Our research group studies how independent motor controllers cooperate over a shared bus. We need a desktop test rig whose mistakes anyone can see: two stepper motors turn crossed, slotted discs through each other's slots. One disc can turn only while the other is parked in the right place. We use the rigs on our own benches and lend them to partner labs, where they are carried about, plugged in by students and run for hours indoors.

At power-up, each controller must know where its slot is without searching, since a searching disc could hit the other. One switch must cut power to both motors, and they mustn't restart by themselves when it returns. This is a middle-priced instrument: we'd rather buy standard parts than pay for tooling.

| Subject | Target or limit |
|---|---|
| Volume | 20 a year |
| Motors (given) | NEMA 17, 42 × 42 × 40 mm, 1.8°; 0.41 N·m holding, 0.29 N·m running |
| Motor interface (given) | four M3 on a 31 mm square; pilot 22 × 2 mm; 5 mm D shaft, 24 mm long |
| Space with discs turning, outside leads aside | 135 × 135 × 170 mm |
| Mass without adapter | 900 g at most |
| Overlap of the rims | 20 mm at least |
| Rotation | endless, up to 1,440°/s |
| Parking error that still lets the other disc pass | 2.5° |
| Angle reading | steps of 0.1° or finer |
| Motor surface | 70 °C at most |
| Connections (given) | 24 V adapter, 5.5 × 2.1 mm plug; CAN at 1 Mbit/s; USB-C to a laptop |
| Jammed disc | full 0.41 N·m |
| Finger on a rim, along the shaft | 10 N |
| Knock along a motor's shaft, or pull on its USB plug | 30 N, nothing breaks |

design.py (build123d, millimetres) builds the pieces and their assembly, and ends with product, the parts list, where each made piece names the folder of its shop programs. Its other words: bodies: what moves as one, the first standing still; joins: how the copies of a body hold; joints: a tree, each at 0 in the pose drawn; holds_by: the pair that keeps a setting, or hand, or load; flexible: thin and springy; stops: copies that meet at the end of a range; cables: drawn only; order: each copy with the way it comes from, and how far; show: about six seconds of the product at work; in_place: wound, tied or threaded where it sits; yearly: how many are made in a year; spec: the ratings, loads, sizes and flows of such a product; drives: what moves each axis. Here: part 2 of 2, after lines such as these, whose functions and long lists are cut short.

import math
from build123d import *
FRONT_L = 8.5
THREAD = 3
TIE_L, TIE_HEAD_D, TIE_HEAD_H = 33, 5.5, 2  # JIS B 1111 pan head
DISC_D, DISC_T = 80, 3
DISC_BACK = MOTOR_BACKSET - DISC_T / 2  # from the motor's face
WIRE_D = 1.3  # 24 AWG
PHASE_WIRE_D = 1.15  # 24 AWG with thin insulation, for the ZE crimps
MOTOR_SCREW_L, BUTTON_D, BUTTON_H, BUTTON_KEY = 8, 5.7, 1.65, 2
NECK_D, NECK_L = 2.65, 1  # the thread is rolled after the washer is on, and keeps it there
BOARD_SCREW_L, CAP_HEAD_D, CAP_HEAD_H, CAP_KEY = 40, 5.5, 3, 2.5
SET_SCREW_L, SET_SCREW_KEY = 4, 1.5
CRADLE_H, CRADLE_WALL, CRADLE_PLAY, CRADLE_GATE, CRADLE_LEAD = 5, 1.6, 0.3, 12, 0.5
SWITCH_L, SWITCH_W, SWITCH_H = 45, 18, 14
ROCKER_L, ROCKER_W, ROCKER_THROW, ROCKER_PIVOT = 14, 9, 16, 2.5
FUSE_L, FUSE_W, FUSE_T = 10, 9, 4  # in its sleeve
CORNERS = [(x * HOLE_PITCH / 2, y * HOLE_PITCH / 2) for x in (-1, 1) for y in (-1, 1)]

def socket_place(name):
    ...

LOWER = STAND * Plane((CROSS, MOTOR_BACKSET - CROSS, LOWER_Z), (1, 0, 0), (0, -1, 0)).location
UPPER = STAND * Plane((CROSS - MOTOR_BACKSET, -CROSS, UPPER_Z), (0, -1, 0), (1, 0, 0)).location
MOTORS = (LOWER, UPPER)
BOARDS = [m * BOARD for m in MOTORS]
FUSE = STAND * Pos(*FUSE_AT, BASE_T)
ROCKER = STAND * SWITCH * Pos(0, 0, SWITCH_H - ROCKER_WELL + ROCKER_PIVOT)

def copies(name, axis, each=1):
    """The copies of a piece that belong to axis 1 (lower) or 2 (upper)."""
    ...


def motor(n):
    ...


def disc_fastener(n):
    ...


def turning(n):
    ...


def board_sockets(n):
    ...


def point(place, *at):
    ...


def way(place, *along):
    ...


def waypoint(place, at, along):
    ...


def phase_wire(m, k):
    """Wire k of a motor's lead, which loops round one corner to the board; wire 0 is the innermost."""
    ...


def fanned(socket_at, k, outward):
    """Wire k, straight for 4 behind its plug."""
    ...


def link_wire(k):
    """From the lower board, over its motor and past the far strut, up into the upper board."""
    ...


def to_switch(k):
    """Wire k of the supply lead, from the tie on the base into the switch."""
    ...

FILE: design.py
def supply_wires():
    """From the lower board down to the base and on to the switch: red by way of the fuse, and black."""
    plug_at = BOARDS[0] * socket_place("bus in")
    legs = [waypoint(FUSE, (x * FUSE_L / 2, 0, FUSE_W / 2), (-1, 0, 0)) for x in (1, -1)]
    return [("red", [*fanned(plug_at, 0, 1), waypoint(FUSE, (FUSE_L + 1, 6, FUSE_W), (0, -1, -1)), legs[0]]),
            ("red", [legs[1], *to_switch(0)]),
            ("black", [*fanned(plug_at, 3, 1), waypoint(FUSE, (-2, 9, FUSE_W + 1), (-0.2, -1, -1)), *to_switch(3)])]


def subassemblies(n):
    """What is built aside for axis n."""
    m = MOTORS[n - 1]
    front, rear = way(m, 0, 0, 1), way(m, 0, 0, -1)
    return [
        {"group": f"controller {n}", "steps": [
            {"put": copies("Controller board", n)},
            {"put": copies("Encoder chip", n), "from": front, "travel": 10},
            {"put": copies("Driver chip", n), "from": rear, "travel": 10},
            {"put": [*copies("Radio module", n), *copies("Radio shield", n)], "from": rear, "travel": 10},
            {"put": board_sockets(n), "from": rear, "travel": 15},
            {"put": copies("Heat sink", n), "from": rear, "travel": 15}]},
        {"group": f"magnet {n}", "steps": [
            {"put": copies("Magnet cup", n)},
            {"put": copies("Encoder magnet", n), "from": rear, "travel": 10}]},
        {"group": f"drive {n}", "steps": [
            {"put": motor(n)},  # whole, with the two tie screws on the board's diagonal taken out
            {"put": [f"@magnet {n}"], "from": rear, "travel": 10},
            {"put": copies("Board spacer", n, 2), "from": rear, "travel": 10},
            {"put": [f"@controller {n}"], "from": rear, "travel": 20},
            {"put": copies("Board screw", n, 2), "from": rear, "travel": 55},
            # The hub stops on a gauge block that lies on the motor's face, which centres the disc in the other's slot
            {"put": copies("Hub", n), "from": front, "travel": 15},
            {"put": copies("Set screw", n), "from": way(m, 0, 1, 0), "travel": 10},
            {"put": copies("Motor plug", n), "from": way(m, -1, 0, 0), "travel": 15},
            {"put": copies("Phase plug", n), "from": way(m, 0, -1, 0), "travel": 15}]}]


MOTOR = "NEMA 17 stepper motor, 42 x 40, D shaft 5, 1.8 deg, 1.2 A, 0.41 N m"
MODULE = "ESP32-C3-WROOM-02 microcontroller module, 3.3 V"
SUPPLY_SWITCH = "in-line rocker switch with DC socket 5.5 x 2.1, 24 V 3 A"
SEMS = f"button head screw M3 x {MOTOR_SCREW_L} with captive washer and nylon patch, ISO 10644"
SEMS_SCREW = {"bought": SEMS, "material": "bolt steel 23MnB4", "finish": "blackened steel", "grams": 0.6,
              "threads": [{"male": True, "d": THREAD, "pitch": 0.5, "from": [0, 0, -NECK_L], "to": [0, 0, -MOTOR_SCREW_L]}]}

product = {
    "name": "Two-axis slotted-disc stepper rig",
    "yearly": 20,
    "pieces": {
        "Stand": {"folder": "stand", "material": "PA12", "finish": "#3356a5 plastic"},  # dyed after printing
        "Disc": {"folder": "disc", "material": "PETG", "finish": "#8c8c8c plastic"},
        "Hub": {"folder": "hub", "material": "aluminium 6061-T6", "finish": "plain aluminium"},
        "Magnet cup": {"folder": "magnet_cup", "material": "aluminium 6061-T6", "finish": "plain aluminium"},
        "Controller board": {"folder": "controller_board", "material": "FR4", "finish": "green"},
        "Motor front cap": {"bought": MOTOR, "material": "die-cast aluminium", "finish": "#949494 paint", "grams": 26.6,
                            "threads": [{"male": False, "d": THREAD, "pitch": 0.5, "from": [x, y, 0], "to": [x, y, -FRONT_L]} for x, y in CORNERS]},
        "Motor stator": {"bought": MOTOR, "material": "laminated steel", "finish": "#808080 paint", "inside": "#262626 paint", "grams": 118},
        "Motor rear cap": {"bought": MOTOR, "material": "die-cast aluminium", "finish": "#949494 paint", "grams": 27.4},
        "Motor tie screw": {"bought": MOTOR, "material": "cold-heading steel C10C", "finish": "zinc steel", "grams": 1.8,
                            "threads": [{"male": True, "d": THREAD, "pitch": 0.5, "from": [0, 0, 0], "to": [0, 0, -TIE_L]}]},
        "Motor coil former": {"bought": MOTOR, "material": "PA6-GF30", "finish": "white plastic", "grams": 1.7},
        "Motor coil": {"bought": MOTOR, "material": "enamelled copper wire", "finish": "copper", "grams": 3.5},
        "Motor terminal board": {"bought": MOTOR, "material": "FR4", "finish": "green plastic", "grams": 0.3},
        "Motor socket": {"bought": MOTOR, "material": "nylon, tinned brass", "finish": "white plastic", "grams": 0.4},
        "Motor bearing outer ring": {"bought": MOTOR, "material": "bearing steel 100Cr6", "finish": "bright steel", "grams": 3.5},
        "Motor wave washer": {"bought": MOTOR, "material": "spring steel", "finish": "blackened steel", "grams": 0.1, "flexible": True},
        "Motor shaft": {"bought": MOTOR, "material": "stainless steel 303", "finish": "ground steel", "grams": 9.4},
        "Motor rotor half": {"bought": MOTOR, "material": "laminated steel", "finish": "bright steel", "grams": 32.5},
        "Motor rotor magnet": {"bought": MOTOR, "material": "NdFeB", "finish": "nickel", "grams": 5.4},
        "Motor front spacer": {"bought": MOTOR, "material": "PA6", "finish": "black plastic", "grams": 0.16},
        "Motor rear spacer": {"bought": MOTOR, "material": "PA6", "finish": "white plastic", "grams": 0.05},
        "Motor bearing inner ring": {"bought": MOTOR, "material": "bearing steel 100Cr6", "finish": "bright steel", "grams": 1.4},
        "Encoder magnet": {"bought": "diametric magnet 6 x 2.5", "material": "NdFeB", "finish": "nickel", "grams": 0.53},
        "Set screw": {"bought": f"ISO4026 M3x{SET_SCREW_L}"},
        "Washer": {"bought": SEMS, "material": "mild steel S235", "finish": "blackened steel", "grams": 0.15},
        "Motor screw": SEMS_SCREW,
        "Disc screw": SEMS_SCREW,
        "Encoder chip": {"bought": "MT6701CT magnetic angle sensor, 14 bit, SOIC-8, 3.3 V", "material": "epoxy", "finish": "black plastic", "grams": 0.08},
        "Driver chip": {"bought": "TMC2209-LA stepper driver chip, QFN-28, 29 V 2 A, 0.8 W", "material": "epoxy", "finish": "black plastic", "grams": 0.07},
        "Radio module": {"bought": MODULE, "material": "FR4", "finish": "black plastic", "grams": 0.8},
        "Radio shield": {"bought": MODULE, "material": "nickel silver", "finish": "nickel", "grams": 0.8},
        "Heat sink": {"bought": "heat sink 9 x 9 x 7 with thermal tape", "material": "aluminium 6063-T6", "finish": "black anodised aluminium", "grams": 0.8},
        "Bus in socket": {"bought": "JST S4B-PH-K socket, 4-way, 2 A", "material": "nylon, tinned brass", "finish": "white plastic", "grams": 0.3},
        "Bus out socket": {"bought": "JST S4B-PH-K socket, 4-way, 2 A", "material": "nylon, tinned brass", "finish": "white plastic", "grams": 0.3},
        "Phase socket": {"bought": "JST S04B-ZESK-2D socket, 4-way, 2 A", "material": "nylon, tinned brass", "finish": "white plastic", "grams": 0.3},
        "Switch socket": {"bought": "JST S3B-PH-K socket, 3-way, 2 A", "material": "nylon, tinned brass", "finish": "white plastic", "grams": 0.25},
        "Board spacer": {"bought": "aluminium round spacer M3 x 6, plain, outside 6", "material": "aluminium", "finish": "plain aluminium", "grams": 0.32},
        "Board screw": {"bought": f"ISO4762 M3x{BOARD_SCREW_L}"},
        "Motor plug": {"bought": "JST PHR-6 plug with crimp contacts, 2 A", "material": "nylon, phosphor bronze", "finish": "white plastic", "grams": 0.35},
        "Phase plug": {"bought": "JST ZER-04V-S latching plug with crimp contacts, 2 A", "material": "nylon, phosphor bronze", "finish": "white plastic", "grams": 0.25},
        "Link plug": {"bought": "JST PHR-4 plug with crimp contacts, 2 A", "material": "nylon, phosphor bronze", "finish": "white plastic", "grams": 0.25},
        "Supply plug": {"bought": "JST PHR-4 plug with crimp contacts, 2 A", "material": "nylon, phosphor bronze", "finish": "white plastic", "grams": 0.25},
        "Supply switch": {"bought": SUPPLY_SWITCH, "material": "PC", "finish": "black plastic", "grams": 9},
        "Supply switch rocker": {"bought": SUPPLY_SWITCH, "material": "PC", "finish": "red plastic", "grams": 0.8},
        "Supply fuse": {"bought": "resettable fuse 30 V 1.1 A, radial, trips at 2.2 A", "material": "epoxy", "finish": "black plastic", "grams": 0.5},
        "Cable tie": {"bought": "cable tie 2.5 x 100, nylon, 80 N", "material": "pa66", "finish": "black plastic", "grams": 0.3, "flexible": True},
        "Base strip": {"bought": "hook-and-loop strip 25 x 100, self-adhesive, both halves, 0.04 N/mm2 straight pull", "material": "pa66", "finish": "black plastic", "grams": 2.5},
    },
    "bodies": {
        "stand": ["Stand-1"],
        "lower rotor": turning(1),
        "upper rotor": turning(2),
        "rocker": ["Supply switch rocker-1"],
    },
    # The set screws hold the hubs, and the disc screws the discs. What locks the threads isn't listed
    "joins": [
        *[[f"Magnet cup-{n}", f"{part}-{n}", "glue"] for n in (1, 2) for part in ("Encoder magnet", "Motor shaft")],
        *[[part, "Stand-1", "glue"] for part in ("Supply switch-1", "Supply fuse-1")],  # mounting tape
        *[[part, "Stand-1", "glue"] for part in copies("Base strip", 1, 2)],  # their own adhesive
        *[[part, f"Controller board-{n}", "solder"] for n in (1, 2) for part in (*board_sockets(n), f"Encoder chip-{n}", f"Driver chip-{n}", f"Radio module-{n}")],
        *[[f"Heat sink-{n}", f"Driver chip-{n}", "glue"] for n in (1, 2)],  # thermal tape
        *[[f"Phase plug-{n}", f"Phase socket-{n}", "snap"] for n in (1, 2)],
        # The other keyed plugs hold by their friction locks, and come out by hand
        *[[f"Motor plug-{n}", f"Motor socket-{n}", "press"] for n in (1, 2)],
        *[[f"Link plug-{n}", f"Bus out socket-{n}", "press"] for n in (1, 2)],
        ["Supply plug-1", "Bus in socket-1", "press"],
        *[[f"Cable tie-{n}", "Stand-1", "tie"] for n in (1, 2)],
    ],
    # Both axes are endless, but the controller lets one turn only while the other is parked at a whole turn
    "joints": [
        {"name": "lower", "type": "hinge", "on": "stand", "moves": "lower rotor", "at": point(LOWER, 0, 0, 0), "axis": way(LOWER, 0, 0, 1)},
        {"name": "upper", "type": "hinge", "on": "stand", "moves": "upper rotor", "at": point(UPPER, 0, 0, 0), "axis": way(UPPER, 0, 0, 1)},
        {"name": "supply switch", "type": "hinge", "on": "stand", "moves": "rocker", "at": point(ROCKER, 0, 0, 0), "axis": [0, -1, 0],
         "range": [0, ROCKER_THROW], "holds_by": ["Supply switch rocker-1", "Supply switch-1"]},
    ],
    "stops": [{"joint": "supply switch", "at": end, "between": ["Supply switch rocker-1", "Supply switch-1"]} for end in (0, ROCKER_THROW)],
    # Rated: at the 70% current that the rig runs on, which keeps the motors under 60 C. Peak: the holding torque at 1.2 A
    "drives": [
        {"joint": "lower", "by": ["Motor stator-1", "Motor rotor half-1"], "rated": 0.29, "peak": 0.41, "speed": 1440, "brake": False},
        {"joint": "upper", "by": ["Motor stator-2", "Motor rotor half-3"], "rated": 0.29, "peak": 0.41, "speed": 1440, "brake": False},
    ],
    # Supply and signals
    #   24 V, 2 A: external adapter -> barrel socket and rocker switch -> supply lead (red, black), whose 1.1 A fuse guards the 2 A plugs
    #     and the link -> the lower board's bus in.
    #     Each board draws 0.5 A at most, through its own 0.75 A fuse (trips at 1.5 A) and a diode that blocks a reversed supply.
    #     The switch is the stop: it takes the supply off both drivers. When 24 V returns, each board resets its module, even with
    #     USB plugged in, so that its driver stays off until it has been set up and enabled again.
    #   Link (red 24 V, green CAN low, yellow CAN high, black ground): lower board -> upper board, whose two bus sockets lie in
    #     parallel; 1 Mbit/s, with 120 ohm switched in at both ends.
    #   3.3 V, 0.5 A: each board's step-down converter, from 24 V or USB, for module, transceiver and angle sensor.
    #   5 V: each driver's own regulator.
    #   Each motor, 1.2 A a phase and 1.7 A peak: its board's TMC2209 (2 A, 2.8 A peak) -> phase socket -> four-wire lead (2 A) -> motor socket,
    #     whose windings lie on pins 1 and 3, and 4 and 6. A divider on the driver's VREF makes 1.2 A its full scale.
    #   Each encoder: the MT6701 on the board, 1.5 from the shaft's magnet, read by the module; it needs no cable.
    #   The laptop plugs into either board's USB-C socket, whose VBUS a resistor holds at ground until the laptop supplies it.
    #   There are no brakes or fans, and the end switch inputs stay empty.
    "cables": [
        *[{"d": PHASE_WIRE_D, "finish": f"{colour} plastic", "through": phase_wire(m, k)} for m in MOTORS for k, colour in enumerate(("orange", "red", "brown", "black"))],
        *[{"d": WIRE_D, "finish": f"{colour} plastic", "through": link_wire(k)} for k, colour in enumerate(("red", "green", "yellow", "black"))],
        *[{"d": WIRE_D, "finish": f"{colour} plastic", "through": run} for colour, run in supply_wires()],
    ],
    "order": [
        {"put": ["Stand-1"]},
        *subassemblies(1),
        *subassemblies(2),
        {"put": copies("Base strip", 1, 2), "from": [0, 0, -1], "travel": 20},
        {"put": ["Supply switch-1", "Supply switch rocker-1"], "path": [[0, 0, CRADLE_H + 1], [-SWITCH_L, 0, 0]]},
        {"put": ["Supply fuse-1"], "from": [0, 1, 0], "travel": 30},
        # Both motors are screwed on before a disc covers their screws; each hub passes through its pilot opening
        {"put": ["@drive 1"], "from": [0, 1, 0], "travel": 80},
        {"put": [*copies("Motor screw", 1, 4), *copies("Washer", 1, 4)], "from": [0, -1, 0], "travel": 60},
        {"put": ["@drive 2"], "from": [-1, 0, 0], "travel": 80},
        {"put": [*copies("Motor screw", 2, 4), *copies("Washer", 2, 4)], "from": [1, 0, 0], "travel": 60},
        # The lower disc goes edge first into the window, 1.5 in front of its place, and then back against its hub
        {"put": ["Disc-1"], "path": [[0, -1.5, 0], [DISC_D, 0, 0]]},
        {"put": disc_fastener(1), "from": [1, 0, 0], "travel": 60},
        {"put": ["Disc-2"], "from": [1, 0, 0], "travel": 60},
        {"put": disc_fastener(2), "from": [0, -1, 0], "travel": 60},
        {"put": ["Link plug-1"], "from": [0, 0, 1], "travel": 15},
        {"put": ["Link plug-2", "Supply plug-1"], "from": [0, 0, -1], "travel": 15},
        {"put": ["Cable tie-1", "Cable tie-2"], "in_place": "tied"},
        # Then both slots are lined up by hand, and each board stores its encoder's reading as its home. Last, the rig is pressed down on the bench
    ],
    "show": [
        {"move": {"lower": -360}, "seconds": 1.5},
        {"move": {"upper": -360}, "seconds": 1.5},
        {"move": {"lower": -720}, "seconds": 1},
        {"move": {"upper": -720}, "seconds": 1},
        {"move": {"lower": -1080}, "seconds": 0.5},
        {"move": {"upper": -1080}, "seconds": 0.5},
    ],
    "spec": {
        "grams": 755,
        "volts": 24,
        "loads": [
            *[{"joint": joint, "newton_metres": 0.41} for joint in ("lower", "upper")],  # a jammed disc
            *[{"on": f"Disc-{n}", "newtons": 10, "way": way(m, 0, 0, -1), "at": point(m, DISC_D / 2 - 2, 0, DISC_BACK + DISC_T)}
              for n, m in enumerate(MOTORS, 1)],  # a finger on the rim, at the motor's axial rating
            {"on": "Motor rear cap-2", "newtons": 30, "way": [0, 0, -1]},  # a USB plug pulled out
            {"on": "Motor stator-2", "newtons": 30, "way": [1, 0, 0]},  # a knock
        ],
    },
}
